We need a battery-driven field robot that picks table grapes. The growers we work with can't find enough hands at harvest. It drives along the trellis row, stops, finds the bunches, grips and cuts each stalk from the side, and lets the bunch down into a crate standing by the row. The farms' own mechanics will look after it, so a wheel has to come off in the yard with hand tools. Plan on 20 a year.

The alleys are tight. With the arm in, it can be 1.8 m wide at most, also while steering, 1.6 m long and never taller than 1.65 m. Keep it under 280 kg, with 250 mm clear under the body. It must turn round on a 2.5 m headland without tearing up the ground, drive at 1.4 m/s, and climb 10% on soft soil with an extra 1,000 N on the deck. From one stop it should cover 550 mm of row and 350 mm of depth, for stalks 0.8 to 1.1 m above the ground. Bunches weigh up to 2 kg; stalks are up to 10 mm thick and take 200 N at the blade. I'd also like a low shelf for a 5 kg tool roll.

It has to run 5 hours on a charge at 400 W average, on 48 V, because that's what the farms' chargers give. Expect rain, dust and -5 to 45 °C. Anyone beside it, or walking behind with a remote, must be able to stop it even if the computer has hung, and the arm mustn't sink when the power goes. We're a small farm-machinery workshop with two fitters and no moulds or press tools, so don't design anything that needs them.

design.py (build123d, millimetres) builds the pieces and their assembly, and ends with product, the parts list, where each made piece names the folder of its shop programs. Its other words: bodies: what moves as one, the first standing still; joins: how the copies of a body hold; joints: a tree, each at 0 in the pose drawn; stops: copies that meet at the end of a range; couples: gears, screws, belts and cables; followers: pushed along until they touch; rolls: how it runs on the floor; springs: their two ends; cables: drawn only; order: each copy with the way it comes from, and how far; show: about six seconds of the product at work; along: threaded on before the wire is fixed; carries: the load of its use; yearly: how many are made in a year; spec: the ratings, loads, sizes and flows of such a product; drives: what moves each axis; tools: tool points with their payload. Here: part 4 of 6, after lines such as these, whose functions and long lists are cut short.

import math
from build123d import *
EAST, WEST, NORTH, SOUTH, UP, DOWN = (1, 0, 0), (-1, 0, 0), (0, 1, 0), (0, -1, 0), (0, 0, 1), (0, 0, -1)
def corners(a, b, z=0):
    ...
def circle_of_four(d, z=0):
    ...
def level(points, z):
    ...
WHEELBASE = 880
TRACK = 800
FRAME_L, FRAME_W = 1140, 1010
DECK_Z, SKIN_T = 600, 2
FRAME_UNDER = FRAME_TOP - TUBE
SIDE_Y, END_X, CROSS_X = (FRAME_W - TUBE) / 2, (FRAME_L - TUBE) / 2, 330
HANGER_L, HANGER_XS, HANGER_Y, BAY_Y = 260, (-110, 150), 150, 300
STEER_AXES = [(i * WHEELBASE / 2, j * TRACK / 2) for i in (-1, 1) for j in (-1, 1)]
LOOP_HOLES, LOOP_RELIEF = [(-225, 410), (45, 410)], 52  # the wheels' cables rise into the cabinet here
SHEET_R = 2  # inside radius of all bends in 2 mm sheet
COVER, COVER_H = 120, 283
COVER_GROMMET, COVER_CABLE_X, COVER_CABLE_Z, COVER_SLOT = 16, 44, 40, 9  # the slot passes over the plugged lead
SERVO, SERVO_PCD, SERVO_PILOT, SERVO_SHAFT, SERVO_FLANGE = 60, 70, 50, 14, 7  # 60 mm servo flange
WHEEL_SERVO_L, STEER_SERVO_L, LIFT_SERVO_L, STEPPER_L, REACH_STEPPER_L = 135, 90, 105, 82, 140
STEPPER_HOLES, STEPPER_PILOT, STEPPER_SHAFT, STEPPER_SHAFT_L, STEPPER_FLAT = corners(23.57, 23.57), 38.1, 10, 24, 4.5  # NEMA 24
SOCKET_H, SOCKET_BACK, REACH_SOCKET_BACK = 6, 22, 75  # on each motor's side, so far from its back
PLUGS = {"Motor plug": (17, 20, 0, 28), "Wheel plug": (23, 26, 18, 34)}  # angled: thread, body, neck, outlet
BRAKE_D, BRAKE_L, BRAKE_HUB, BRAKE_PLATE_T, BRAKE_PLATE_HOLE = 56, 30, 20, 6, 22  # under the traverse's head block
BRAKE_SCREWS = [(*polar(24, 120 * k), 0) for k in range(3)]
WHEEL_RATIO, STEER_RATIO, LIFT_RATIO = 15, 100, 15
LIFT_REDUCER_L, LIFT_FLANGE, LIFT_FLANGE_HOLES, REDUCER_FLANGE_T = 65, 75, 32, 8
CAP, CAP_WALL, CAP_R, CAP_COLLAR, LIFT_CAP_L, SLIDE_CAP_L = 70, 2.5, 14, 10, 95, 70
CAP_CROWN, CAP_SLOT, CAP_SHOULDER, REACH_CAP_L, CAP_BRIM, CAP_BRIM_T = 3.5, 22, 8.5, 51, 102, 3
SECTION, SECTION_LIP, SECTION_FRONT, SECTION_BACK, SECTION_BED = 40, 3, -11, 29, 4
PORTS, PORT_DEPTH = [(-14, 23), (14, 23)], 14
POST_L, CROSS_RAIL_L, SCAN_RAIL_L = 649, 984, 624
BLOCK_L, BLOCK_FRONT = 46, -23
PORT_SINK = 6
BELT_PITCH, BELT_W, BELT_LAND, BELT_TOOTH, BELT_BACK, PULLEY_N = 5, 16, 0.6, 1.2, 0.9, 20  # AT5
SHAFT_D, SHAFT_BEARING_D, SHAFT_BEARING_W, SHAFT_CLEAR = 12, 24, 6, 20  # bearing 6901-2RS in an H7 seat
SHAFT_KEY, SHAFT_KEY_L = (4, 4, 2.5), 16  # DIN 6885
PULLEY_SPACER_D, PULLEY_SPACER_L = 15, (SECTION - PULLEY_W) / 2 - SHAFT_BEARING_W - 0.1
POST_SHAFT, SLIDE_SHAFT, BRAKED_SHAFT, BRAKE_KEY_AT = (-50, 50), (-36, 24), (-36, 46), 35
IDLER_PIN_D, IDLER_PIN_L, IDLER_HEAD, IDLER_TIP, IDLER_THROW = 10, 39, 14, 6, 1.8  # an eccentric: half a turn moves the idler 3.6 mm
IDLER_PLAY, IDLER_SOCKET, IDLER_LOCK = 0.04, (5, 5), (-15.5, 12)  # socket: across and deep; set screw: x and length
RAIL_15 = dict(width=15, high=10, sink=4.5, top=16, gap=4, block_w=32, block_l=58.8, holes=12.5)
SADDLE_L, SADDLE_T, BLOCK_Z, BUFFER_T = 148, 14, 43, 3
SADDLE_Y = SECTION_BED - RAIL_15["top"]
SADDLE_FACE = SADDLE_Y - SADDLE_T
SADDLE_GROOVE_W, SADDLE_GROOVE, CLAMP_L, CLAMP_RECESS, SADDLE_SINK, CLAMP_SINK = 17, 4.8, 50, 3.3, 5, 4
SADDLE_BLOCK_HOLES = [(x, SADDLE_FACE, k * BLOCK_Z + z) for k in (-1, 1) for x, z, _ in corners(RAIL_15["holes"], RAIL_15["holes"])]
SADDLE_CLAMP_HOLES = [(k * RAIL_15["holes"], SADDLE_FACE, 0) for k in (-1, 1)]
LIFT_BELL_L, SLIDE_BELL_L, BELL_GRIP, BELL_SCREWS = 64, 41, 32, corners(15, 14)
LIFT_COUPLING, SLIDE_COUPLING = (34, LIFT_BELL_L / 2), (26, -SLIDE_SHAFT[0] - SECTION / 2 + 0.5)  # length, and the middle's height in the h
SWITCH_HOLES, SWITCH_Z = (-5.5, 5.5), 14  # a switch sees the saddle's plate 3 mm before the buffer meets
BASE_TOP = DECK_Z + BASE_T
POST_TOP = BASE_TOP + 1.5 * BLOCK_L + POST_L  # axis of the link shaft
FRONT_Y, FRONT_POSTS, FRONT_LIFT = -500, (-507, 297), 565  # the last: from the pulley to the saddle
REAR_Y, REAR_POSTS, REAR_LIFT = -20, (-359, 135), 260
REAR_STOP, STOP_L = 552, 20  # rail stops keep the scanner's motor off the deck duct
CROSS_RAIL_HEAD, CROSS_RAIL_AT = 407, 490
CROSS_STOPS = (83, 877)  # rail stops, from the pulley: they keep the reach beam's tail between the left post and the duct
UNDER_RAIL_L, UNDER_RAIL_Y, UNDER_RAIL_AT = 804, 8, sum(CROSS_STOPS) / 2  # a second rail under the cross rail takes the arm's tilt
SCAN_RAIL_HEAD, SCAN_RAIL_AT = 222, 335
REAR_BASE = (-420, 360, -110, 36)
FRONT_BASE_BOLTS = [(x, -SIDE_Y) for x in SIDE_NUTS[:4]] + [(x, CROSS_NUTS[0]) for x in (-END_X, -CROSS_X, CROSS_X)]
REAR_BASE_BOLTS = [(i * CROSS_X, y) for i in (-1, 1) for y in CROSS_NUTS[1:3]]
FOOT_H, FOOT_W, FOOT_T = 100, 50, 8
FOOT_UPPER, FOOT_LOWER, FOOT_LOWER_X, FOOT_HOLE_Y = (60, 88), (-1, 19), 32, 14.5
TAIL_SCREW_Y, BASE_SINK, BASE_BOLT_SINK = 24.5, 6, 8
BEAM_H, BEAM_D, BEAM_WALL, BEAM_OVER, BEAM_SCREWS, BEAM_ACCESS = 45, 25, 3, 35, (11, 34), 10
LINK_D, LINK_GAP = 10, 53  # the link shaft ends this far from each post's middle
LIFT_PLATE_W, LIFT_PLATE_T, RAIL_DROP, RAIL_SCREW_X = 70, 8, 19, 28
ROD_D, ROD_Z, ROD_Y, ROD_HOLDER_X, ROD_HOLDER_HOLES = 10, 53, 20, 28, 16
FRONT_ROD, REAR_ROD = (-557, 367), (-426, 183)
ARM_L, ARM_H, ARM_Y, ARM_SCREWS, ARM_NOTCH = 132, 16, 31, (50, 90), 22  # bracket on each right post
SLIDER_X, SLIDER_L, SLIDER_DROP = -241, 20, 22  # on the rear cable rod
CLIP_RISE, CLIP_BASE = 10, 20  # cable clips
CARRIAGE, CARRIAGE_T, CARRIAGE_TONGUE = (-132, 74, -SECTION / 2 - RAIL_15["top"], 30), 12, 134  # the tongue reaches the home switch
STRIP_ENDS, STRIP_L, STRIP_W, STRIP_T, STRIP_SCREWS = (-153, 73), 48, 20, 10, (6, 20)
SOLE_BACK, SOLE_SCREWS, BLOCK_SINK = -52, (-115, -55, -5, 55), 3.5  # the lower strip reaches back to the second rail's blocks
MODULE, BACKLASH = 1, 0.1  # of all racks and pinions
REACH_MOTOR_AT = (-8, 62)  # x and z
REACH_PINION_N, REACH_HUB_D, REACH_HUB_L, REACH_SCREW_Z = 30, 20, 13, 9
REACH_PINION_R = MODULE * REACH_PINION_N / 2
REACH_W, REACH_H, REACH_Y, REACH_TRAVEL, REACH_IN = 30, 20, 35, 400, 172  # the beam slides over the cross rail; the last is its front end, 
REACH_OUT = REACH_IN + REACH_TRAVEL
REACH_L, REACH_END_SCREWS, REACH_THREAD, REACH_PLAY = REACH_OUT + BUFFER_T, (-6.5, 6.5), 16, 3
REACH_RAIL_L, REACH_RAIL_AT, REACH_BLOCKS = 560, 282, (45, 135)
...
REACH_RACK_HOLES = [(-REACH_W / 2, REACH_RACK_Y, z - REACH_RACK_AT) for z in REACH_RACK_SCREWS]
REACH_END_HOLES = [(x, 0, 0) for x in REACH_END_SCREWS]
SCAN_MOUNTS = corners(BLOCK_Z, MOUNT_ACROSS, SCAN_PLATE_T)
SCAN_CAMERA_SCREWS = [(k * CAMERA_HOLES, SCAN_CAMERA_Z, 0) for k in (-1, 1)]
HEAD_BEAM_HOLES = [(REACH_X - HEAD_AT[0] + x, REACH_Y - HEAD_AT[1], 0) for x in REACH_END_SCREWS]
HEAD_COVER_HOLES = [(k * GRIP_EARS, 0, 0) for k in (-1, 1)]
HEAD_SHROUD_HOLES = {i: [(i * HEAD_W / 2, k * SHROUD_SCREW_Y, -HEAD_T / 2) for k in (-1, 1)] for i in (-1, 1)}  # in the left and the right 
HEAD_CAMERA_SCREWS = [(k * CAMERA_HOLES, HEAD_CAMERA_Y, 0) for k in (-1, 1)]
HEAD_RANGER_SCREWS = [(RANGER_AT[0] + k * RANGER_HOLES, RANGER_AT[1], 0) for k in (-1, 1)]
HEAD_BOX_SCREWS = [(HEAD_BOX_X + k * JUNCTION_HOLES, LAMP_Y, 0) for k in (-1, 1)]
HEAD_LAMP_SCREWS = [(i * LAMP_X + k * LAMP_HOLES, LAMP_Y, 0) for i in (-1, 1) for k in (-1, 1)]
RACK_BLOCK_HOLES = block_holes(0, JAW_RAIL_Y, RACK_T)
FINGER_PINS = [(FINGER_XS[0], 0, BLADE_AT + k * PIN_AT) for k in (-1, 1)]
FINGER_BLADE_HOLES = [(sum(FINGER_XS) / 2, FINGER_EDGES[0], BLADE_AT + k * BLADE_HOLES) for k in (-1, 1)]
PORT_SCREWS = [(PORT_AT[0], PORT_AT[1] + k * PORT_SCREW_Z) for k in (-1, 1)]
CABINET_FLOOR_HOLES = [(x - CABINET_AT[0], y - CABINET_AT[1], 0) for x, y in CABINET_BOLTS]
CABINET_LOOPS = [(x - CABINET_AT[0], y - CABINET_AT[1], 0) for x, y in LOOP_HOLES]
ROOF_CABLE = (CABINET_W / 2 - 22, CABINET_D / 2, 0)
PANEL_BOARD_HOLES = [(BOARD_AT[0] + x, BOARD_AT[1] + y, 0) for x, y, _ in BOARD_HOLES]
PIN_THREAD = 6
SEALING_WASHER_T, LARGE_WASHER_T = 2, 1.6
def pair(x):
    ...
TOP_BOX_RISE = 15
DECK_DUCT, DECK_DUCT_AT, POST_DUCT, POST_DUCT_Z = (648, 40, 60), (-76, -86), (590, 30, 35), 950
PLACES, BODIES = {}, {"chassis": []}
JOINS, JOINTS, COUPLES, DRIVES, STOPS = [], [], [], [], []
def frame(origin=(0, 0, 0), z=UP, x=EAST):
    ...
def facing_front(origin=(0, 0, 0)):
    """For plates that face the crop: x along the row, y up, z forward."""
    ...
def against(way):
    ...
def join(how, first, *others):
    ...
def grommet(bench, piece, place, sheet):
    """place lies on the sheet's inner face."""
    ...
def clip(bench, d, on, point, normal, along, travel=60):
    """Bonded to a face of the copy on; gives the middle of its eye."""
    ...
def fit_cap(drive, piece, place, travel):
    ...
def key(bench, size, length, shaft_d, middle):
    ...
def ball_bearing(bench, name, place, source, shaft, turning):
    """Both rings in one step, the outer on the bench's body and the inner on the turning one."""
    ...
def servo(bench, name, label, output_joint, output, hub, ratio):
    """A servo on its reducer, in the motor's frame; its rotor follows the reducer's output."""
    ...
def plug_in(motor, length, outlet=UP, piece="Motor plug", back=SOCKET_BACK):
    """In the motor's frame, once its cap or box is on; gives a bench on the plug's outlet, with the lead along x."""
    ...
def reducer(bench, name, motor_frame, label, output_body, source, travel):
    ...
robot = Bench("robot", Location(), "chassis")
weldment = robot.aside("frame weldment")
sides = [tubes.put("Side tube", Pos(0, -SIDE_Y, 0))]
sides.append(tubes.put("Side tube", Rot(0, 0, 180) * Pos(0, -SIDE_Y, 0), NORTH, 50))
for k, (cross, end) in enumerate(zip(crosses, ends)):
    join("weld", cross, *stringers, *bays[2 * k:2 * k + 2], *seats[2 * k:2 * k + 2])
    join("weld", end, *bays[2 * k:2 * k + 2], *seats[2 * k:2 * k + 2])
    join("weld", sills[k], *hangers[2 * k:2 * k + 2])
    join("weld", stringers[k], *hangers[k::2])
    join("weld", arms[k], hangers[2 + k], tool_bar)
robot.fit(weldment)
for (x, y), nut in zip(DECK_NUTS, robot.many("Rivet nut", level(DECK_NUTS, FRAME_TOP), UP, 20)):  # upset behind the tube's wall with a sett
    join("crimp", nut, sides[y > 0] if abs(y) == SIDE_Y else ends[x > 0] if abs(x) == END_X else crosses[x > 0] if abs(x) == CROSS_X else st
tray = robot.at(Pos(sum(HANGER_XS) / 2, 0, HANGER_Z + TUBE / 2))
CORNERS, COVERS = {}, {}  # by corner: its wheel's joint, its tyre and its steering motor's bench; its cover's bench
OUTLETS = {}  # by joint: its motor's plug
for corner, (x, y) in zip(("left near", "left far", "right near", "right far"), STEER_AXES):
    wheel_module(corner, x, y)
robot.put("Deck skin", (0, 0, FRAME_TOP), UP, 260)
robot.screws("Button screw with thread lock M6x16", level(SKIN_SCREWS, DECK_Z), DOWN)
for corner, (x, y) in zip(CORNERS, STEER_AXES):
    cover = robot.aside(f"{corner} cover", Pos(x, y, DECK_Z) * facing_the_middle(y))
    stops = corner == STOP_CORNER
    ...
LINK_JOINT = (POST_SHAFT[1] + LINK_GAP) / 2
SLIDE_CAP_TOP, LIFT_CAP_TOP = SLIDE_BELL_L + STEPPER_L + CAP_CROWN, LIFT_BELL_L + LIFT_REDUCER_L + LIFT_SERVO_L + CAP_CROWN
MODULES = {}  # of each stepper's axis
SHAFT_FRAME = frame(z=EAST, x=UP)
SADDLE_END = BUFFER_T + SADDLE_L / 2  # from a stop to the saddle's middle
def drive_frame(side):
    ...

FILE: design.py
def belt_module(unit, section, length, offset, axis, shaft_piece, switches, side=-1, stops=(None, None)):
    """Builds one module on its bench, with its drive on that side in x and rail stops so far from the pulley. The saddle moves with the body named axis."""
    shaft_body, idler_body = axis + " shaft", unit.name + " idler"
    tail_z = -length - BLOCK_L
    unit.put(section, (0, 0, -BLOCK_L / 2))
    rail = unit.put(section + " guide rail", (0, SECTION_BED, tail_z / 2), SOUTH, 20)
    unit.screws("Cap screw M3x12", [(0, SECTION_BED - RAIL_15["high"], tail_z / 2 + z) for z in rail_holes(length)], NORTH, RAIL_15["sink"])
    saddle = unit.at(Pos(0, 0, -offset), axis)
    for k in (-1, 1):
        saddle.put("Rail block", (0, SECTION_BED, k * BLOCK_Z), UP, offset + BLOCK_Z + 20)
    rail_stops = [stop and unit.put("Rail stop", (0, 0, behind - stop), SOUTH, 30) for stop, behind in zip(stops, (STOP_L, 0))]
    join("clamp", rail, *filter(None, rail_stops))

    head = unit.aside(unit.name + " head")
    head_block = head.put("Head block")
    turning = head.at(frame(z=(-side, 0, 0), x=UP), shaft_body)
    pulley = turning.put("Pulley", source=WEST, travel=45)
    keyed = turning.aside(unit.name + " keyed shaft")
    shaft = keyed.put(shaft_piece)
    join("press", shaft, key(keyed, SHAFT_KEY, SHAFT_KEY_L, SHAFT_D, 0))
    turning.fit(keyed, DOWN, 75)
    for k in (-1, 1):
        seat = head.at(frame((k * (SECTION / 2 - SHAFT_BEARING_W), 0, 0), (k, 0, 0), UP))
        seat.put("Pulley spacer", (0, 0, -PULLEY_SPACER_L), UP, 45, shaft_body)
        ball_bearing(seat, "Pulley bearing", Location(), UP, shaft, shaft_body)
        join("snap", seat.put("Circlip", (0, 0, SHAFT_BEARING_W), UP, 35, shaft_body), shaft)
    unit.fit(head, UP, 20)
    unit.screws("Cap screw M5x50", level(PORTS, BLOCK_L / 2), DOWN, PORT_SINK)

    tail = unit.aside(unit.name + " tail", Pos(0, 0, tail_z))
    tail_block = tail.put("Tail block")
    _, idler = tail.step([tail.copy("Idler sleeve", SHAFT_FRAME), tail.copy("Idler roller", SHAFT_FRAME, idler_body)], UP, 45)
    tail.put("Idler pin", frame((0, -IDLER_THROW, 0), EAST, DOWN), WEST, 45)
    tail.screws(f"Set screw with thread lock M5x{IDLER_LOCK[1]}", [IDLER_LOCK_AT], NORTH, IDLER_LOCK_WALL + IDLER_PLAY / 2 - IDLER_LOCK[1])
    tail.hinge(idler_body, unit.body, axis=EAST)
    unit.fit(tail, DOWN, 20)
    unit.screws("Cap screw M5x50", level(PORTS, tail_z - BLOCK_L / 2), UP, PORT_SINK)

    clamp = saddle.put("Belt clamp", source=SOUTH, travel=15)
    belt = unit.wind(section + " belt", SHAFT_FRAME, "threaded")  # an open length whose ends meet in the clamp, drawn closed
    plate = saddle.put("Saddle", source=SOUTH, travel=15)
    saddle.screws("Cap screw M3x12", SADDLE_BLOCK_HOLES, NORTH, SADDLE_SINK)
    saddle.screws("Cap screw M3x10", SADDLE_CLAMP_HOLES, NORTH, CLAMP_SINK)
    buffers = [saddle.put("Buffer", entering((k * 15, SADDLE_Y - 6, k * SADDLE_L / 2), (0, 0, k)), SOUTH, 15) for k in (-1, 1)]
    join("glue", plate, *buffers)
    for end in switches:
        z = -SWITCH_Z if end == "head" else tail_z + SWITCH_Z
        unit.put("Home switch", facing_front((0, BLOCK_FRONT, z)), SOUTH, 10)
        unit.screws("Cap screw M3x20", [(x, BLOCK_FRONT - 17, z) for x in SWITCH_HOLES], NORTH)
    COUPLES.append({"follows": idler_body, "drive": shaft_body, "between": [idler, pulley], "belt": belt})
    span = (offset - (stops[1] or BLOCK_L / 2 + length) + SADDLE_END, offset - (stops[0] or BLOCK_L / 2) - SADDLE_END)
    meeting = list(zip(buffers, (rail_stops[1] or tail_block, rail_stops[0] or head_block)))
    return dict(shaft=shaft, pulley=pulley, belt=belt, clamp=clamp, saddle=saddle, span=span, stops=meeting)


def belt_axis(unit, axis, module, *twins):
    """The slide of a module, its stops, and the shaft that the belt ties to it."""
    module["saddle"].slide(axis, unit.body, module["span"])
    unit.hinge(axis + " shaft", unit.body, axis=WEST)
    STOPS.extend({"joint": axis, "at": end, "between": list(meeting)} for end, meeting in zip(module["span"], module["stops"]))
    for each_module in (module, *twins):
        COUPLES.append({"follows": axis + " shaft", "drive": axis, "ratio": 360 / (PULLEY_N * BELT_PITCH),
                        "between": [each_module["pulley"], each_module["clamp"]], "belt": each_module["belt"]})


def stepper_axis(unit, section, length, offset, axis, side, outlet, carries_arm=False):
    """The axis that carries the arm has rail stops, a second rail, and a brake on the far end of its shaft."""
    shaft_body = axis + " shaft"
    module = belt_module(unit, section, length, offset, axis, "Braked shaft" if carries_arm else "Slide shaft", ["head"], side, CROSS_STOPS if carries_arm else (None, None))
    belt_axis(unit, axis, module)
    MODULES[axis] = unit
    if carries_arm:
        under = frame((SECTION / 2, UNDER_RAIL_Y, 0), UP, NORTH)
        second_rail = unit.at(Pos(0, 0, -UNDER_RAIL_AT) * under)
        second_rail.put("Under guide rail", source=SOUTH, travel=20)
        second_rail.screws("Cap screw M3x12", [(0, -RAIL_15["high"], z) for z in rail_holes(UNDER_RAIL_L)], NORTH, RAIL_15["sink"])
        for k in (1, -1):
            module["saddle"].put("Rail block", Pos(0, 0, k * BLOCK_Z) * under, DOWN, length - offset + BLOCK_Z)
        join("press", module["shaft"], key(unit.at(SHAFT_FRAME, shaft_body), SHAFT_KEY, SHAFT_KEY_L, SHAFT_D, BRAKE_KEY_AT))
        brake = unit.at(drive_frame(-side))
        brake.put("Brake plate", source=UP, travel=30)
        brake.screws("Sunk screw with thread lock M4x12", level(BELL_SCREWS, BRAKE_PLATE_T), DOWN)
        brake = brake.at(Pos(0, 0, BRAKE_PLATE_T))
        brake.step([brake.copy("Brake body"), brake.copy("Brake rotor", body=shaft_body)], UP, 25)
        brake.screws("Cap screw M3x35", level(BRAKE_SCREWS, BRAKE_L), DOWN)
    drive = unit.at(drive_frame(side))
    drive.put("Slide coupling housing", source=UP, travel=20)
    drive.screws("Cap screw M4x40", level(BELL_SCREWS, BELL_GRIP), DOWN)
    coupling = drive.put("Slide coupling", (0, 0, SLIDE_COUPLING[1]), UP, 40, shaft_body)
    drive = drive.at(Rot(0, 0, -90))
    motor = drive.at(frame((0, 0, SLIDE_BELL_L), DOWN))
    stator, rotor = motor.step([motor.copy("Stepper stator"), motor.copy("Stepper rotor", body=shaft_body)], DOWN, 25)
    motor.screws("Cap screw M4x14", level(STEPPER_HOLES, -SERVO_FLANGE), UP)
    join("clamp", coupling, module["shaft"], rotor)
    fit_cap(drive, "Slide cap", Pos(0, 0, SLIDE_CAP_TOP - SLIDE_CAP_L), 75)
    OUTLETS[axis] = plug_in(motor, STEPPER_L, outlet)
    DRIVES.append({"joint": axis, "by": [stator, rotor], "rated": 150, "peak": 185, "speed": 500, "brake": carries_arm})
    return module["saddle"]

# ---- Gantries

def gantry(label, lift, posts, y, offset, bolts, top_unit, switches, stop=None):
    """Two posts on a base plate, their top beam and their common drive."""
    whole = robot.aside(label.lower() + " gantry")
    base = whole.at(Pos(0, 0, DECK_Z))
    base.put(label + " base")
    units = [whole.aside(f"{lift} {side} post", Pos(x, y, POST_TOP)) for side, x in zip(("left", "right"), posts)]
    modules = [belt_module(unit, "Post", POST_L, offset, lift, "Post shaft", ends, stops=(None, stop)) for unit, ends in zip(units, (switches, ()))]
    belt_axis(units[0], lift, *modules)
    span = posts[1] - posts[0]
    line = whole.at(frame((posts[0], y, POST_TOP), EAST, UP), lift + " shaft")
    whole.fit(units[0], UP, 20)
    couplings = [line.put("Link coupling", (0, 0, LINK_JOINT), UP, 30)]
    link = line.put(label + " link shaft", (0, 0, LINK_GAP), UP, 30)
    couplings.append(line.put("Link coupling", frame((0, 0, span - LINK_JOINT), DOWN), UP, 30))
    whole.fit(units[1], EAST, 30)
    for coupling, module, x in zip(couplings, modules, posts):
        join("clamp", coupling, module["shaft"], link)
        foot = whole.at(Pos(x + SECTION / 2, y, BASE_TOP))
        foot.put("Post foot", source=EAST, travel=10)
        foot.screws("Cap screw M5x16", [(FOOT_T, FOOT_HOLE_Y, z) for z in FOOT_UPPER], WEST)
    base.screws("Cap screw M6x16", foot_screws(posts, y), DOWN, -FOOT_T)
    base.screws("Cap screw M5x16", tail_screws(posts, y), UP, BASE_SINK)
    beam = whole.at(Pos(posts[0], y + SECTION_BACK, POST_TOP - BLOCK_L / 2))
    beam.put(label + " beam", source=NORTH, travel=10)
    beam.screws("Cap screw with thread lock M5x12", beam_holes(span), SOUTH, -BEAM_WALL, travel=40)

    drive = whole.at(Pos(posts[0], y, POST_TOP) * drive_frame(-1))
    drive.put("Lift coupling housing", source=UP, travel=35)
    drive.screws("Cap screw M4x40", level(BELL_SCREWS, BELL_GRIP), DOWN, travel=80)
    coupling = drive.put("Lift coupling", (0, 0, LIFT_COUPLING[1]), UP, 55, lift + " shaft")
    gear, motor_frame = drive.at(frame((0, 0, LIFT_BELL_L), DOWN)), Pos(0, 0, -LIFT_REDUCER_L)
    _, output, hub = reducer(gear, "Lift reducer", motor_frame, lift, lift + " shaft", DOWN, 35)
    gear.screws("Cap screw M5x16", level(LIFT_BELL[4], -REDUCER_FLANGE_T), UP)
    motor = servo(gear.at(motor_frame), "Lift servo", lift, lift + " shaft", output, hub, -LIFT_RATIO)
    join("clamp", coupling, modules[0]["shaft"], output)
    fit_cap(drive, "Lift cap", Pos(0, 0, LIFT_CAP_TOP - LIFT_CAP_L), 105)
    OUTLETS[lift] = plug_in(gear.at(motor_frame), LIFT_SERVO_L)
    DRIVES.append({"joint": lift, "by": motor, "rated": 500, "peak": 900, "speed": 250, "brake": True})

    arm = whole.at(Pos(posts[1] + SECTION / 2, y, POST_TOP + BELL_SCREWS[-1][0]))
    arm.put("Top arm", source=EAST, travel=10)
    arm.screws("Button screw with thread lock M4x10", [(SKIN_T, dy, 0) for dy in ARM_BLOCK_HOLES], WEST)
    arm.put(top_unit, facing_front((sum(ARM_SCREWS) / 2, ARM_Y - SKIN_T, TOP_BOX_RISE)), SOUTH, 10)
    arm.screws("Button screw with thread lock M4x8", [(x, ARM_Y, 0) for x in ARM_SCREWS], SOUTH)
    duct = whole.put("Post duct", frame((posts[1] - SECTION / 2, y + 10, POST_DUCT_Z), WEST, UP), WEST, 10)
    join("glue", duct, f"Post-{len(PLACES['Post'])}")
    robot.fit(whole, UP, 300)
    robot.screws("Cap screw M6x20", level(bolts, BASE_TOP), DOWN, BASE_BOLT_SINK)
    return facing_front((0, y + SADDLE_FACE, POST_TOP - offset))


def cross_axis(label, face, lift, posts, section, length, head_x, offset, axis, rod_ends, *drive):
    """A cross rail on its two lift plates; face is the plane of the posts' saddles."""
    plates = robot.aside(label.lower() + " cross rail", face, lift)
    unit = plates.aside(axis + " module", frame((head_x, -RAIL_DROP, LIFT_PLATE_T + SECTION_BACK), EAST, SOUTH))
    saddle = stepper_axis(unit, section, length, offset, axis, *drive)
    plates.fit(unit)
    for x in posts:
        plate = plates.at(Pos(x, 0, 0))
        plate.put("Lift plate", source=DOWN, travel=10)
        plate.screws("Cap screw M5x16", level(LIFT_PLATE_RAIL_HOLES, 0), UP)
    robot.fit(plates, SOUTH, 30)
    mounted, holders = robot.at(face, lift), []
    for x, k in zip(posts, (-1, 1)):
        mounted.at(Pos(x, 0, 0)).screws("Sunk screw M5x20", LIFT_PLATE_MOUNTS, DOWN)
        holder = mounted.at(Pos(x + k * ROD_HOLDER_X, ROD_Z, LIFT_PLATE_T))
        holders.append(holder.put("Rod holder", source=UP, travel=10))
        holder.screws("Cap screw M4x14", [(0, j * ROD_HOLDER_HOLES, 6) for j in (-1, 1)], DOWN)
    line = mounted.at(Pos(0, ROD_Z, LIFT_PLATE_T + ROD_Y))
    if label == "Rear":
        slider = line.put("Cable slider", (SLIDER_X, 0, 0), UP, 30, "cable slider")
        span = [x + k * (ROD_HOLDER_X - 7 - SLIDER_L / 2) - SLIDER_X for x, k in zip(posts, (-1, 1))]
        line.at(Pos(SLIDER_X, 0, 0)).slide("cable slider", lift, span, EAST)
        STOPS.extend({"joint": "cable slider", "at": end, "between": [slider, holder]} for end, holder in zip(span, holders))
    join("clamp", line.put(label + " cable rod", frame((rod_ends[0], 0, 0), EAST, UP), WEST, rod_ends[1] - rod_ends[0]), *holders)
    return robot.at(facing_front(saddle.point((0, SADDLE_FACE, 0))), axis)


rear_face = gantry("Rear", "scanner lift", REAR_POSTS, REAR_Y, REAR_LIFT, REAR_BASE_BOLTS, "Stop receiver", ["head"], REAR_STOP)
join("glue", robot.put("Deck duct", (*DECK_DUCT_AT, BASE_TOP), UP, 70), "Rear base-1")
scanner = cross_axis("Rear", rear_face, "scanner lift", REAR_POSTS, "Scanner rail", SCAN_RAIL_L, SCAN_RAIL_HEAD, SCAN_RAIL_AT, "scanner traverse", REAR_ROD, 1, DOWN)
scanner_head = scanner.aside("scanner head")
scanner_head.put("Scanner plate")
scanner_head.put("Scanner camera", (0, SCAN_CAMERA_Z, SCAN_PLATE_T), UP, 10)
scanner_head.screws("Cap screw M3x12", SCAN_CAMERA_SCREWS, UP)
scanner.fit(scanner_head, UP, 20)
scanner.screws("Button screw M5x16", SCAN_MOUNTS, DOWN)

front_face = gantry("Front", "lift", FRONT_POSTS, FRONT_Y, FRONT_LIFT, FRONT_BASE_BOLTS, "Row camera", ["head", "tail"])
carriage = cross_axis("Front", front_face, "lift", FRONT_POSTS, "Cross rail", CROSS_RAIL_L, CROSS_RAIL_HEAD, CROSS_RAIL_AT, "traverse", FRONT_ROD, -1, UP, True)


# ---- Picking arm

GUSSET_FRAMES, BRIDGE_FRAME = [frame((x + GUSSET_T / 2, 0, CARRIAGE_T), WEST, UP) for x in GUSSET_XS], frame((0, GUSSET_TOP + BRIDGE_T, 0), SOUTH)
BEAM_RAIL_FRAME = frame((-REACH_W / 2, 0, 0), UP, SOUTH)
bracket = carriage.aside("arm carriage")
carriage_plate = bracket.put("Carriage plate")
bracket.many("Reach gusset", GUSSET_FRAMES, UP, 10)
bracket.screws("Sunk screw with thread lock M5x25", CARRIAGE_GUSSET_HOLES, UP)
bridge = bracket.put("Reach motor plate", BRIDGE_FRAME, NORTH, 10)
bracket.at(BRIDGE_FRAME).screws("Cap screw M5x20", BRIDGE_HOLES, UP)
for end, k in zip(STRIP_ENDS, (-1, 1)):
    bracket.put("Carriage strip", frame((end - k * STRIP_L, CARRIAGE[3] + STRIP_T / 2, CARRIAGE_T), (0, k, 0), (k, 0, 0)), NORTH, 10)
bracket.screws("Button screw M4x16", CARRIAGE_STRIP_HOLES, SOUTH, -STRIP_T)
reach_buffers = [bracket.put("Buffer", frame((REACH_BUFFER_X, GUSSET_TOP + BRIDGE_T / 2, BRIDGE_FRONT), DOWN), UP, 10),
                 bracket.put("Buffer", (BEAM_STOP_X, REACH_Y, 0), DOWN, 10)]
join("glue", bridge, reach_buffers[0])
join("glue", carriage_plate, reach_buffers[1])
carriage.fit(bracket, UP, 30)
carriage.screws("Button screw with thread lock M5x20", CARRIAGE_MOUNTS, DOWN)
sole = carriage.at(frame((0, CARRIAGE[2], 0), SOUTH))
sole.put("Carriage sole", source=UP, travel=10)
sole.screws("Cap screw M5x20", SOLE_HOLES, DOWN)
sole.screws("Cap screw M3x10", SOLE_BLOCK_HOLES, DOWN, BLOCK_SINK)
for z in REACH_BLOCKS:
    carriage.put("Rail block", Pos(REACH_X, REACH_Y, z) * BEAM_RAIL_FRAME, EAST, 10)
carriage.at(GUSSET_FRAMES[0]).screws("Cap screw M3x10", GUSSET_BLOCK_HOLES, DOWN, BLOCK_SINK)

# The beam slides with the head, which goes foremost; drawn in, its tail passes over the cross rail and between the posts
head = carriage.aside("head and beam", Pos(*HEAD_AT, REACH_OUT + HEAD_T), "reach")
head_plate = head.put("Head plate")
behind = head.at(Pos(0, 0, -HEAD_T))
beam = behind.aside("reach beam", Pos(REACH_X - HEAD_AT[0], REACH_Y - HEAD_AT[1], 0))
beam.put("Reach beam")
reach_rack = beam.put("Reach rack", frame((REACH_W / 2 + REACH_RACK - MODULE, REACH_RACK_Y, -REACH_RACK_AT), NORTH, DOWN), EAST, 10)
beam.screws("Cap screw M4x30", REACH_RACK_HOLES, EAST, REACH_RACK_SINK)
beam_rail = beam.at(Pos(0, 0, -REACH_RAIL_AT) * BEAM_RAIL_FRAME)
beam_rail.put("Reach guide rail", source=SOUTH, travel=10)
beam_rail.screws("Cap screw M3x12", [(0, -RAIL_15["high"], z) for z in rail_holes(REACH_RAIL_L)], NORTH, RAIL_15["sink"])
_, *grip_motor = behind.step([behind.copy("Grip gearbox"), behind.copy("Grip motor"), behind.copy("Grip motor shaft", body="pinion")], DOWN, 25)
head.screws("Button screw M4x14", circle_of_four(GRIP_MOTOR_PCD), DOWN)
behind.put("Grip cover", frame(z=DOWN, x=WEST), DOWN, 140)
behind.screws("Cap screw M3x10", level(HEAD_COVER_HOLES, -GRIP_EAR_T), UP)
behind.put("Junction box", frame((HEAD_BOX_X, LAMP_Y, 0), DOWN), DOWN, 10)
behind.screws("Cap screw M5x25", level(HEAD_BOX_SCREWS, -JUNCTION_T), UP)
head.fit(beam, DOWN, 10)
head.screws("Cap screw with thread lock M5x16", HEAD_BEAM_HOLES, DOWN, HEAD_BEAM_SINK)
RACK_Z = RAIL_15["top"]
PINION_Z = RACK_Z + 0.5 - PINION_HUB_L
pinion = head.put("Pinion", (0, 0, PINION_Z), UP, 20, "pinion")
head.at(body="pinion").screws("Set screw with thread lock M4x4", [(GRIP_FLAT + 4, 0, PINION_Z + PINION_SCREW_Z)], WEST, travel=8)
head.hinge("pinion", "reach")
JAWS, SPRINGS = {}, []
for name, turn, flat_side, outer_side in (("grip", 0, FINGER_EDGES[1], FINGER_EDGES[1] + BLADE_T), ("counter jaw", 180, FINGER_EDGES[0] - BLADE_T, FINGER_EDGES[0] - BLADE_T)):
    side, pad_body = head.at(Rot(0, 0, turn)), name + " pad"
    guide = frame((0, JAW_RAIL_Y, 0), EAST, SOUTH)
    side.put("Jaw guide rail", guide, UP, 10)
    side.screws("Cap screw M3x12", [(x, JAW_RAIL_Y, RAIL_15["high"]) for x in JAW_RAIL_SCREWS], DOWN, RAIL_15["sink"])
    jaw = side.at(Pos(JAW_OPEN, 0, 0), name)
    jaw.put("Rail block", guide, EAST, 70)
    jaw = jaw.at(Pos(0, 0, RACK_Z))
    rack = jaw.put("Jaw rack", source=UP, travel=15)
    jaw.screws("Cap screw M3x8", RACK_BLOCK_HOLES, DOWN, RACK_SINK)
    jaw.slide(name, "reach", (0, JAW_TRAVEL), WEST)

    finger = jaw.aside(name + " finger", Pos(0, 0, RACK_T))
    prong, seat = finger.put("Jaw finger"), (CARRIER_X - SPRING_SEATS[0], 0, BLADE_AT)
    spring = finger.put("Pad spring", frame(seat, EAST, UP), WEST, 20)
    SPRINGS.append({"copy": spring, "from": [pad_body, finger.point(seat)], "to": [name, finger.point((seat[0] + SPRING_L, 0, BLADE_AT))]})
    cushion = finger.aside(pad_body, frame((CARRIER_X, 0, BLADE_AT), WEST, UP), pad_body)
    carrier, pad = cushion.put("Pad carrier"), cushion.put("Jaw pad", (0, 0, CARRIER_T - PAD_RECESS), UP, 10)
    join("glue", carrier, pad)
    finger.fit(cushion, WEST, 10)
    pins = finger.at(body=pad_body).screws("Shoulder screw", [(CARRIER_X, 0, z) for _, _, z in FINGER_PINS], WEST, travel=PIN_L + PIN_THREAD + 2)
    cushion.slide(pad_body, name, (0, PAD_STROKE), DOWN)
    STOPS += [{"joint": pad_body, "at": 0, "between": [pins[0], prong]}, {"joint": pad_body, "at": PAD_STROKE, "between": [carrier, prong]}]
    outward = NORTH if outer_side > 0 else SOUTH
    finger.put("Blade", frame((sum(FINGER_XS) / 2, flat_side, BLADE_AT), NORTH, UP), outward, 10)
    finger.screws("Button screw with thread lock M4x8", [(x, outer_side, z) for x, _, z in FINGER_BLADE_HOLES], against(outward))
    JAWS[name] = dict(bench=finger, finger=prong, rack=rack, pad=pad)
for jaw in JAWS.values():
    head.fit(jaw["bench"], UP, 20)
    head.at(head.place.inverse() * jaw["bench"].place, jaw["bench"].body).screws("Button screw with thread lock M4x20", level(FINGER_SCREWS, FINGER_ROOT), DOWN)
shrouds = [head.put("Head shroud", Rot(0, 0, turn), way, 75) for turn, way in ((0, NORTH), (180, SOUTH))]
for i, points in HEAD_SHROUD_HOLES.items():
    head.screws("Button screw M3x8", points, (-i, 0, 0), -SHROUD_WALL)
head.put("Depth camera", (0, HEAD_CAMERA_Y, 0), UP, 30)
head.put("Range finder", (*RANGER_AT, 0), UP, 30)
for k in (-1, 1):
    join("clamp", *head.step([head.copy("Lamp bracket", (k * LAMP_X, LAMP_Y, 0)), head.copy("Lamp", (k * LAMP_X, LAMP_Y, 0))], UP, 10))
head.screws("Cap screw M3x12", HEAD_CAMERA_SCREWS + HEAD_LAMP_SCREWS, UP, -HEAD_T)
head.screws("Button screw M3x12", HEAD_RANGER_SCREWS, UP, -HEAD_T)
carriage.fit(head, UP, REACH_IN + 10)
tail = carriage.at(Pos(REACH_X, REACH_Y, REACH_OUT - REACH_L - BEAM_STOP_T), "reach")
beam_stop = tail.put("Beam stop", source=DOWN, travel=10)
tail.screws("Cap screw with thread lock M5x16", REACH_END_HOLES, UP)
tail.slide("reach", "traverse", (-REACH_TRAVEL, 0))

MOTOR_FRAME = BRIDGE_FRAME * Pos(*REACH_MOTOR_AT, 0)
reach_drive = carriage.aside("reach drive", MOTOR_FRAME)
reach_motor = reach_drive.step([reach_drive.copy("Reach stepper stator"), reach_drive.copy("Reach stepper rotor", body="reach pinion")], None, 0)
turning = reach_drive.at(Pos(0, 0, GUSSET_TOP + BRIDGE_T - REACH_Y - REACH_H / 2 - REACH_HUB_L), "reach pinion")
reach_pinion = turning.put("Reach pinion", source=UP, travel=25)
turning.screws("Set screw with thread lock M5x5", [(STEPPER_FLAT + 5, 0, REACH_SCREW_Z)], WEST, travel=8)
reach_drive.hinge("reach pinion", "traverse", axis=DOWN)
carriage.fit(reach_drive, NORTH, 35)
reach_drive = carriage.at(MOTOR_FRAME)
reach_drive.screws("Cap screw M4x14", level(STEPPER_HOLES, -SERVO_FLANGE), UP)
fit_cap(reach_drive.at(frame(z=DOWN)), "Reach cap", Pos(0, 0, REACH_STEPPER_L + CAP_CROWN - REACH_CAP_L), 60)
OUTLETS["reach"] = plug_in(reach_drive, REACH_STEPPER_L, back=REACH_SOCKET_BACK)
reach_switch = carriage.at(BRIDGE_FRAME * frame((REACH_SWITCH_X, BRIDGE_SWITCH_HOLES[0][1], 0), DOWN))
reach_switch.put("Home switch", source=UP, travel=10)
reach_switch.screws("Cap screw M3x25", [(x, 0, 17) for x in SWITCH_HOLES], DOWN)
junction = carriage.at(frame((BRIDGE_XS[1], *JUNCTION_AT), EAST, NORTH))
junction.put("Junction box", source=UP, travel=10)
junction.screws("Cap screw M5x25", level(pair(JUNCTION_HOLES), JUNCTION_T), DOWN)
mast = carriage.aside("camera mast", frame((MAST_X, MAST_Z, CARRIAGE_T + MAST / 2), NORTH))
mast.put("Camera mast")
mast.put("Depth camera", frame((0, -MAST / 2, MAST_CAMERA_Z), SOUTH, UP), SOUTH, 10)
mast.screws("Cap screw M3x25", [(0, MAST / 2, MAST_CAMERA_Z + k * CAMERA_HOLES) for k in (-1, 1)], SOUTH)
carriage.fit(mast, UP, 20)
carriage.screws("Cap screw M5x30", CARRIAGE_MAST_HOLES, DOWN, -MAST)

PINION_TURN = 180 / (math.pi * PINION_R)
grip, counter = JAWS.values()
COUPLES += [{"follows": "reach pinion", "drive": "reach", "ratio": 180 / (math.pi * REACH_PINION_R), "between": [reach_pinion, reach_rack]},
            {"follows": "pinion", "drive": "grip", "ratio": PINION_TURN, "between": [pinion, grip["rack"]]},
            {"follows": "counter jaw", "drive": "pinion", "ratio": 1 / PINION_TURN, "between": [counter["rack"], pinion]}]
FOLLOWERS = [{"joint": name + " pad", "between": [own["pad"], other["pad"]], "toward": -1} for name, own, other in zip(JAWS, (grip, counter), (counter, grip))]
STOPS += [{"joint": "reach", "at": -REACH_TRAVEL, "between": [head_plate, reach_buffers[0]]}, {"joint": "reach", "at": 0, "between": [beam_stop, reach_buffers[1]]},
          {"joint": "grip", "at": 0, "between": [grip["finger"], shrouds[0]]}, {"joint": "grip", "at": JAW_TRAVEL, "between": [grip["finger"], counter["finger"]]}]
DRIVES += [{"joint": "reach", "by": reach_motor, "rated": 100, "peak": 185, "speed": 500, "brake": True},
           {"joint": "grip", "by": grip_motor, "rated": GRIP_FORCE, "peak": 750, "speed": 50}]


# ---- Cabinet and battery

def by_the_door(bench, rise):
    """The last step's pieces come in through the door's opening, which lies so much above them."""
    step = bench.steps[-1]
    travel = step.pop("travel")
    step["path"] = [[v * travel for v in step.pop("from")], [0, 0, rise], [0, CABINET_D, 0]]


cabinet = robot.aside("cabinet", Pos(*CABINET_AT))
shell = cabinet.put("Cabinet shell", (0, 0, CABINET_H / 2))
BACK_FRAME = frame((0, CABINET_D - SKIN_T, 0), NORTH, WEST)
back = cabinet.aside("cabinet back", BACK_FRAME)
back_plate = back.put("Cabinet back")
join("press", back_plate, *back.many("Door standoff", level(DOOR_SCREWS, 0), DOWN, 10))  # self-clinching, as are the panel's
cabinet.fit(back, NORTH, 10)
roof, floor = cabinet.put("Cabinet roof", (0, 0, CABINET_H - SKIN_T), UP, 10), cabinet.put("Cabinet floor", source=DOWN, travel=10)
join("weld", shell, back_plate, roof, floor)  # TIG
join("weld", back_plate, roof, floor)
hood = cabinet.at(Pos(CABINET_W / 2 - SHEET_R - SKIN_T, CABINET_D / 2, CABINET_H))
join("weld", hood.put("Display hood", (0, 0, HOOD_H / 2), UP, 10), roof, hood.put("Hood top", (0, 0, HOOD_H), UP, 10))
join("press", shell, *cabinet.many("Panel standoff", [frame((x, 0, PANEL_Z + z), NORTH) for x, z, _ in PANEL_SCREWS], SOUTH, 15))
WALL_GROMMETS = dict(zip(("Motor grommet", "Signal grommet", "Two-hose grommet", "Supply grommet", "Hose grommet"), ENTRIES))
for piece, (k, row) in WALL_GROMMETS.items():
    grommet(cabinet, piece, frame((k * (CABINET_W / 2 - SKIN_T), ENTRY_Y, ENTRY_ZS[k][row]), (k, 0, 0), (0, k, 0)), shell)
for x, y, _ in CABINET_LOOPS:
    grommet(cabinet, "Floor grommet", frame((x, y, SKIN_T), DOWN), floor)
grommet(cabinet, "Grommet 6", facing_front((GLAND_AT[0], SKIN_T, GLAND_AT[1])), shell)
grommet(cabinet, "Grommet 8", Pos(*ROOF_CABLE[:2], CABINET_H - SKIN_T), roof)
cabinet.put("Service port", facing_front((PORT_AT[0], 0, PORT_AT[1])), SOUTH, 25)
cabinet.screws("Button screw M3x6", [(x, SKIN_T, z) for x, z in PORT_SCREWS], SOUTH, travel=30)
by_the_door(cabinet, -120)


def panel_unit(bench, piece, place):
    bench.at(place).put("Panel seal", source=UP, travel=10)
    bench.at(place).put(piece, (0, 0, PANEL_SEAL_GAP), UP, 50)
    bench.at(place).put("Panel nut", frame((0, 0, -SKIN_T), DOWN), DOWN, 50)
    by_the_door(bench, -120)


panel_unit(cabinet, "Buzzer", facing_front((BUZZER_AT[0], 0, BUZZER_AT[1])))
for piece, place in [*(("Emergency stop button", p) for p in STOP_BUTTONS), ("Isolator switch", ISOLATOR_AT)]:
    panel_unit(cabinet, piece, BACK_FRAME * Pos(*place, SKIN_T))
hood.put("Display", frame((-SKIN_T, 0, DISPLAY_Z), WEST, SOUTH), WEST, 150)
hood.screws("Button screw with thread lock M4x8", [(0, y, DISPLAY_Z + z) for y, z, _ in corners(DISPLAY_HOLES, DISPLAY_HOLES)], WEST)
robot.fit(cabinet, UP, 20)
inside = robot.at(Pos(*CABINET_AT))
inside.many("Sealing washer", level(CABINET_FLOOR_HOLES, SKIN_T), UP, 10)
by_the_door(inside, 40)
inside.screws("Button screw with thread lock M6x20", level(CABINET_FLOOR_HOLES, SKIN_T + SEALING_WASHER_T), DOWN)
by_the_door(inside, 40)

PANEL_FRAME = frame((0, STANDOFF_L, PANEL_Z), NORTH, WEST)
panel = inside.aside("electrics", PANEL_FRAME)
panel.put("Mounting panel")
for piece, (_, places) in DEVICES.items():
    panel.many(piece, level(places, PANEL_T), UP, 10)
panel.screws("Button screw with thread lock M4x6", level(DEVICE_SCREWS, PANEL_T + 2), DOWN)
panel.many("Board post", level(PANEL_BOARD_HOLES, PANEL_T), UP, 8)
panel.put("Control board", (*BOARD_AT, PANEL_T + BOARD_POST), UP, 10)
panel.screws("Button screw M3x6", level(PANEL_BOARD_HOLES, PANEL_T + BOARD_POST + BOARD_T), DOWN)
inside.fit(panel, NORTH, 250)
inside.at(PANEL_FRAME).screws("Button screw with thread lock M5x10", level(PANEL_SCREWS, PANEL_T), DOWN)

DOOR_FRAME = BACK_FRAME * Pos(0, 0, DOOR_STANDOFF_L)
door = inside.aside("door", DOOR_FRAME)
join("glue", leaf := door.put("Cabinet door"), door.put("Door gasket", source=DOWN, travel=10))
for place in (FAN_AT, VENT_AT):  # one blows in, one out
    vent = door.at(Pos(*place, 0))
    vent.put("Fan", frame(z=DOWN), DOWN, 10)
    join("glue", leaf, vent.put("Vent cowl", (0, 0, SKIN_T), UP, 10))  # bedded in sealant, so that no rain runs behind its flange
    vent.screws("Button screw with thread lock M4x14", corners(FAN_SCREWS, FAN_SCREWS, SKIN_T + COWL_WALL), DOWN)
inside.fit(door, NORTH, 60)
inside.at(DOOR_FRAME).screws("Button screw with thread lock M5x8", level(DOOR_SCREWS, SKIN_T), DOWN)
robot.put("Battery", (0, BATTERY_Y, DECK_Z), EAST, FRAME_L)
robot.many("Battery washer", level(BATTERY_BOLTS, DECK_Z + 4), UP, 10)
robot.screws("Button screw with thread lock M6x20", level(BATTERY_BOLTS, DECK_Z + 4 + LARGE_WASHER_T), DOWN)


# The clips at the ends of the moving loops are drawn; the ties along the fixed runs are not

CABLES = []
LANE_Y, LANE_STEP = 420, 6  # the loom inside the cabinet lies in front of the units
LOOM_Z, UNDER_Z, WHEEL_LOOP_Z, TRAVERSE_LOOP_Z, HOSE_TOP = DECK_Z + 10, FRAME_UNDER - CLIP_RISE, 230, 490, POST_TOP - 100
WHEEL_LOOP_X, WHEEL_LOOP_Y, UNDER_LANE_X, POST_CLIPS, SCANNER_LOOP_Z = 135, 540, 225, (760, 1150), 745


def cable(d, *run):
    """A run is a list of corners, rounded to 3.3 diameters or to a fourth number; a name in it is the body that the next corners move with."""
    body, stations, through = "chassis", [], []
    for item in run:
        if isinstance(item, str):
            body = item
        else:
            stations.append((body, Vector(*item[:3]), item[3] if len(item) > 3 else 3.3 * d))
    for k, (body, point, radius) in enumerate(stations):
        ways = [(b[1] - a[1]).normalized() for a, b in zip(stations[max(k - 1, 0):], stations[max(k, 1):k + 2])]
        setback = radius * math.tan(math.radians(ways[0].get_angle(ways[-1])) / 2)
        for sign, way in zip((-1, 1), ways):
            through.append([body, [round(v, 1) for v in point + way * sign * setback], [round(v, 3) for v in way]])
    CABLES.append({"d": d, "finish": "black rubber", "through": through})


def terminal(piece, k=0, up=0, across=0):
    size, places = DEVICES[piece]
    return panel.point((places[k][0] + across, places[k][1] + up, PANEL_T + size[2]))


def plug(name):
    return panel.point((BOARD_AT[0] + BOARD_PLUGS[name][0], BOARD_AT[1] + BOARD_PLUGS[name][1], PANEL_T + BOARD_POST + BOARD_T))


def lane(point, y=None):
    return (point[0], y or LANE_Y + LANE_STEP * (len(CABLES) % 5), point[2])


def lead(d, start, end, y=None):
    """Between two terminals in the cabinet."""
    cable(d, start, lane(start, y), lane(end, y), end)


def entry(name, x, end, inside=36):
    """From a lane of the deck through a side wall of the cabinet to a terminal."""
    (side, row), (angle, off, _) = next((place, leads[name]) for place, leads in ENTRIES.items() if name in leads)
    y = CABINET_AT[1] + ENTRY_Y + side * off * math.cos(math.radians(angle))
    z = DECK_Z + ENTRY_ZS[side][row] + off * math.sin(math.radians(angle))
    turn = (CABINET_AT[0] + side * (CABINET_W / 2 - inside), y, z)
    return [(x, y, z), turn, lane(turn), lane(end), end]


def along_deck(x, y):
    return [(x, y, LOOM_Z), (x, CABINET_AT[1] - 90, LOOM_Z)]


def from_plug(joint, *lengths):
    """Straight out of a motor's plug."""
    return [OUTLETS[joint].point((x, 0, 0)) for x in (0, *lengths)]


# Supply and stop circuit
ISOLATOR_BACK, *CONTACTS = (back.point((*place, SKIN_T + PANEL_SEAL_GAP - 45)) for place in (ISOLATOR_AT, *STOP_BUTTONS))
for y, pole, end in ((190, "plus", terminal("Main fuse", up=-15)), (205, "minus", terminal("Bus block", across=-35))):
    cable(9, (BATTERY[0] / 2, y, DECK_Z + 130), (BATTERY[0] / 2 + 45, y, DECK_Z + 130), *entry(pole, BATTERY[0] / 2 + 45, end, 45))
lead(9, terminal("Main fuse", up=15), tuple(Vector(ISOLATOR_BACK) + Vector(0, 0, -5)), 405)
lead(9, tuple(Vector(ISOLATOR_BACK) + Vector(0, 0, 5)), terminal("Contactor", up=12), 418)

lead(9, terminal("Contactor", up=-12), terminal("Bus block", up=-10, across=-20), 385)
lead(5, terminal("Contactor", up=12, across=15), terminal("Converter fuse", up=-12))
lead(5, terminal("Converter fuse", up=12), terminal("Converter", up=-35, across=-8))
lead(5, terminal("Bus block", up=-10, across=30), terminal("Converter", up=-35, across=8))
DRIVERS = [(piece, k) for piece in ("Corner driver", "Lift driver", "Stepper driver") for k in range(len(DEVICES[piece][1]))]
for n, driver in enumerate(DRIVERS):
    lead(7, terminal("Bus block", up=10, across=-32 + 9 * n), terminal(*driver, up=5))
for up, end in ((0, terminal("Computer", up=-30, across=45)), (15, plug("supply")), (-15, terminal("Safety relay", up=20)), (30, terminal(*DRIVERS[0], up=15, across=10))):
    lead(5, terminal("Converter", up=up), end)
for k, contact in enumerate(CONTACTS):
    lead(5, contact, terminal("Safety relay", up=8, across=16 * k - 8))
lead(5, terminal("Bus block", up=-10, across=10), terminal("Brake chopper", up=-30))
lead(4, terminal("Safety relay", up=-8, across=-12), plug("stop"))
lead(5, terminal("Safety relay", up=-8), plug("grip stop"))
lead(5, terminal("Safety relay", up=-8, across=12), terminal(*DRIVERS[0], up=-8, across=-7))
for first, second in zip(DRIVERS, DRIVERS[1:]):
    lead(5, terminal(*first, up=-8, across=7), terminal(*second, up=-8, across=-7), LANE_Y - 25)
lead(4, plug("contactor"), terminal("Contactor", across=-18))

# Signals in the cabinet
lead(4, terminal("Computer", up=30, across=-50), plug("can"))
lead(4, terminal("Computer", up=30, across=-35), terminal(*DRIVERS[0], up=26))
for first, second in zip(DRIVERS, DRIVERS[1:]):
    lead(4, terminal(*first, up=42), terminal(*second, up=26), LANE_Y - 25)
for k, place in enumerate((FAN_AT, VENT_AT)):
    lead(3, door.point((*place, -25)), plug(f"fan {k}"))
lead(3, cabinet.point((BUZZER_AT[0], 45 - PANEL_SEAL_GAP, BUZZER_AT[1])), plug("buzzer"))
lead(6, cabinet.point((PORT_AT[0], 22, PORT_AT[1])), terminal("Computer", up=30, across=45))
DISPLAY_LEAD = cabinet.point((*ROOF_CABLE[:2], CABINET_H + DISPLAY_Z - 60))
cable(8, DISPLAY_LEAD, (*DISPLAY_LEAD[:2], DISPLAY_LEAD[2] - 60), (DISPLAY_LEAD[0] - 20, LANE_Y, DISPLAY_LEAD[2] - 130),
      lane(terminal("Computer", up=30, across=-15), LANE_Y), terminal("Computer", up=30, across=-15))
for up, across, end in ((18, -8, terminal("Stepper driver", 2, -30)), (18, 8, terminal("Computer", up=-30, across=25)), (-19, -8, plug("head")), (-19, 8, plug("grip"))):
    lead(6, terminal("Harness terminal", up=up, across=across), end)

# Wheel modules: each loop has 600 mm between its clip and the plug, and full lock takes 550
for k, (corner, (x, y)) in enumerate(zip(CORNERS, STEER_AXES)):
    cover, side, far = COVERS[corner], 1 if x > 0 else -1, 1 if y > 0 else -1
    out, rise = from_plug(corner + " wheel", 20), (side * WHEEL_LOOP_X, far * WHEEL_LOOP_Y)
    up, end = (LOOP_HOLES[x > 0][0], LOOP_HOLES[x > 0][1] + far * FLOOR_ENTRY[0][1]), terminal("Corner driver", k, -40)
    clip(robot, 9, sides[y > 0], (rise[0], far * (SIDE_Y - 3), FRAME_UNDER), DOWN, NORTH)
    across = [(rise[0], up[1])] if y > 0 else [(rise[0], y), (side * UNDER_LANE_X, -BAY_Y), *([(UNDER_LANE_X, up[1])] if x > 0 else [])]
    cable(9, corner + " steer", out[0], "chassis", (*out[1][:2], WHEEL_LOOP_Z), (*rise, WHEEL_LOOP_Z), *level([rise, *across, up], UNDER_Z),
          (*up, DECK_Z + 160), lane(end, up[1]), end)
    inner = from_plug(corner + " steer", 35) + [cover.point((COVER_CABLE_X, *p)) for p in ((26, COVER_CABLE_Z + 50), (26, COVER_CABLE_Z), (95, COVER_CABLE_Z))]
    way_in = entry(corner, inner[-1][0] if y > 0 else side * (WHEELBASE / 2 - 15 * side), terminal("Corner driver", k, -20))
    cable(8, *inner[:-1], *([] if y > 0 else [inner[-1], *along_deck(way_in[0][0], y + 200)]), *([(*way_in[0][:2], inner[-1][2])] if y > 0 else way_in[:1]), *way_in[1:])

# Gantries
for k, (posts, y, top_end) in enumerate(((FRONT_POSTS, FRONT_Y, terminal("Computer", across=45)), (REAR_POSTS, REAR_Y, terminal("Safety relay", up=-22)))):
    left, right = posts
    duct_x, beam_z = right - SECTION / 2 - POST_DUCT[2] / 2, POST_TOP - BLOCK_L / 2

    def down_the_duct(n, name, end):
        """Lead n of three: down the post duct, through the deck duct or behind the rear base, and along the left of the deck."""
        x, lane_x, z = duct_x + 9 * (1 - n), -WHEELBASE / 2 - 25 - 9 * n - 27 * k, BASE_TOP + 8 + 9 * n
        ducted = [(x, y + 14, z), (duct_x + 25 + 9 * n, DECK_DUCT_AT[1] - 70, z), (duct_x + 25 + 9 * n, DECK_DUCT_AT[1], z), (lane_x, DECK_DUCT_AT[1], z)]
        behind = [(x, y + 14, z), (x - 90, REAR_BASE[3] + 8, z), (lane_x, REAR_BASE[3] + 8, z)]
        return [*(behind if k else ducted), (lane_x, CABINET_AT[1] - 90, LOOM_Z), *entry(f"{name} {k}", lane_x, end)]

    cable(7, *from_plug(("lift", "scanner lift")[k], 30), (left - 105, y + 15, POST_TOP + 58), (left - 45, y + 48, POST_TOP + 15),
          (left + 35, y + 40, beam_z + 6), (left + 80, y + 14, beam_z + 6), (left + 130, y + 23, beam_z - 18), (duct_x + 9, y + 14, beam_z - 18),
          *down_the_duct(0, "lift", terminal("Lift driver", k, -35)))
    switch_y = y + BLOCK_FRONT - 8
    cable(4, (left + 10, switch_y, POST_TOP - SWITCH_Z), (left + 50, switch_y, POST_TOP - SWITCH_Z), (left + 65, y + 25, beam_z - 32), (duct_x, y + 14, beam_z - 32),
          *down_the_duct(1, "home", plug(f"home {k}")))
    box_x, box_z = right + SECTION / 2 + sum(ARM_SCREWS) / 2 + 33, POST_TOP + BELL_SCREWS[-1][0] + TOP_BOX_RISE - 12
    cable(5, (box_x, y + 10, box_z), (box_x + 35, y + 10, box_z), (box_x + 35, y + 45, beam_z + 6), (duct_x - 10, y + 45, beam_z + 6), (duct_x - 38, y + 16, beam_z + 6),
          (duct_x - 9, y + 14, beam_z - 48), *down_the_duct(2, "box", top_end))
switch, lane_x = (FRONT_POSTS[0] - 10, FRONT_Y + BLOCK_FRONT - 8, BASE_TOP + BLOCK_L / 2 + SWITCH_Z), FRONT_POSTS[0] - 32
cable(4, switch, (lane_x, *switch[1:]), *along_deck(lane_x, FRONT_Y + 250), *entry("home 2", lane_x, plug("home 2")))

# Traverse motors; the leads of their home switches and of the brake join the hoses in the motors' plugs
RAIL_Y, RAIL_Z = MODULES["traverse"].point()[1:]
motor, lane_x = from_plug("traverse", 30), CROSS_X + 95
x, y, z = clip(robot, 16, "Button cover-1", ((WHEELBASE + COVER) / 2 - 15, -(TRACK + COVER) / 2, POST_CLIPS[0]), SOUTH, UP)
cable(16, "lift", *motor, "chassis", (CROSS_RAIL_HEAD + 15, RAIL_Y - 100, TRAVERSE_LOOP_Z), (x, y - 106, TRAVERSE_LOOP_Z), (x, y - 106, z + 80), (x, y, z + 80),
      (x, y, z - 118), (CROSS_X + 20, y - 15, z - 118), (CROSS_X + 25, y + 160, LOOM_Z + 14), *along_deck(lane_x, y + 270),
      *entry("traverse hose", lane_x, terminal("Stepper driver", 0, -30), 62))
PLUG_X, PLUG_Y, PLUG_R = SECTION / 2 + SLIDE_BELL_L + STEPPER_L - SOCKET_BACK, SERVO / 2 + SOCKET_H + PLUGS["Motor plug"][1] / 2, PLUGS["Motor plug"][1] / 2
for axis, body, side, round_the_cap in (("traverse", "lift", -1, [(-PLUG_X, -PLUG_Y, -26), (-70, -PLUG_Y, -26)]),
                                        ("scanner traverse", "scanner lift", 1, [(PLUG_X, PLUG_Y, -45), (80, PLUG_Y, -45), (50, BLOCK_FRONT - 8, -45)])):
    cable(3, body, *[MODULES[axis].point(p) for p in ((side * PLUG_X, side * PLUG_Y, -PLUG_R), *round_the_cap, *[(side * x, BLOCK_FRONT - 8, -SWITCH_Z) for x in (35, 10)])])
BRAKE_X = SECTION / 2 + BRAKE_PLATE_T + BRAKE_L / 2
cable(3, "lift", *[MODULES["traverse"].point(p) for p in ((BRAKE_X, 0, BRAKE_D / 2), (BRAKE_X, 0, 45), (-60, 0, 45), (-PLUG_X, -PLUG_Y, 45), (-PLUG_X, -PLUG_Y, PLUG_R))])
motor, (right, y) = from_plug("scanner traverse"), (REAR_POSTS[1], REAR_Y)
riser = [clip(robot, 14, "Post-2", (right, y + SECTION_BACK, z), NORTH, UP, 25) for z in POST_CLIPS][0][:2]
cable(14, "scanner lift", *motor, "chassis", (*motor[0][:2], SCANNER_LOOP_Z), (right + 40, y + 60, SCANNER_LOOP_Z), (right + 50, y + 126, HOSE_TOP), (*riser, HOSE_TOP),
      (*riser, LOOM_Z + 14), (CROSS_X + 50, y + 62, LOOM_Z + 12), (CROSS_X + 50, CABINET_AT[1] - 90, LOOM_Z),
      *entry("scanner hose", CROSS_X + 50, terminal("Stepper driver", 1, -30), 55))
camera, gland = scanner.point((-31, SCAN_CAMERA_Z, SCAN_PLATE_T + 20)), cabinet.point((GLAND_AT[0], 0, GLAND_AT[1]))
eye = [robot.at(rear_face).point((SLIDER_X, ROD_Z - SLIDER_DROP, LIFT_PLATE_T + ROD_Y + z)) for z in (60, -45)]
cable(6, "scanner traverse", camera, (camera[0] - 45, *camera[1:]), "cable slider", *eye,
      "chassis", (SLIDER_X, 20, 850, 60), (gland[0], BATTERY_Y + 10, 850, 60), (gland[0], gland[1] - 55, gland[2]),
      lane(gland), lane(terminal("Computer", up=30, across=20)), terminal("Computer", up=30, across=20))

# The front hose: up behind the right post, down to the lift, along the back of the cross rail, and round under it to the carriage.
# Its loop from the rail to the carriage has 780 mm, of which the traverse takes 600; the head's loop has 730, of which the reach takes 640.
right, y = FRONT_POSTS[1], FRONT_Y
rail_y = [clip(MODULES["traverse"], 16, "Cross rail-1", (0, SECTION_BACK, x - CROSS_RAIL_HEAD), NORTH, UP) for x in (-20, 100)][0][1]
riser = [clip(robot, 16, "Post-4", (right, y + SECTION_BACK, z), NORTH, UP) for z in POST_CLIPS][0][:2]
BOX_X, (BOX_Y, BOX_Z), SLUNG = BRIDGE_XS[1] + JUNCTION_T / 2, JUNCTION_AT, -74
under = carriage.point((BOX_X, SLUNG, BOX_Z))
cable(16, "traverse", carriage.point((BOX_X, BOX_Y - 23, BOX_Z)), under, "lift", (-310, *under[1:]), (-310, rail_y, under[2]), (-205, rail_y, RAIL_Z), (150, rail_y, RAIL_Z),
      (right + 55, y + 131, RAIL_Z), "chassis", (right + 55, y + 131, HOSE_TOP), (*riser, HOSE_TOP), (*riser, LOOM_Z + 14),
      (right, y + 190, LOOM_Z + 14), (CROSS_X + 70, y + 310, LOOM_Z), (CROSS_X + 70, CABINET_AT[1] - 110, LOOM_Z),
      *entry("front hose", CROSS_X + 70, terminal("Harness terminal", up=-3), 75))
for d, start, run, along in ((6, from_plug("reach", 10), [(BOX_X, BOX_Y + 35, BOX_Z - 11)], -11),
                             (4, [reach_switch.point((0, y, 9)) for y in (10, 34)], [(BOX_X, BOX_Y + 43, BOX_Z + 40), (BOX_X, BOX_Y + 43, BOX_Z + 11)], 11),
                             (5, [mast.point((0, -MAST / 2 - 12, MAST_CAMERA_Z - z)) for z in (43, 90)], [(-70, 88, BOX_Z + 35), (BOX_X, 88, BOX_Z + 35), (BOX_X, 88, BOX_Z)], 0)):
    cable(d, "traverse", *start, *[carriage.point(p) for p in (*run, (BOX_X, BOX_Y + 23, BOX_Z + along))])
cable(16, "traverse", *[carriage.point(p) for p in ((BOX_X + JUNCTION_T / 2, BOX_Y, BOX_Z), (BOX_X + 65, BOX_Y, BOX_Z), (BOX_X + 65, -95, BOX_Z + 60))],
      "reach", *[head.point(p) for p in ((HEAD_BOX_X - 30, -85, -260), (HEAD_BOX_X, LAMP_Y, -110), (HEAD_BOX_X, LAMP_Y, -HEAD_T - JUNCTION_T))])
BOX_TOP, BOX_UNDER, BEHIND = LAMP_Y + 17, LAMP_Y - 17, -HEAD_T - 10
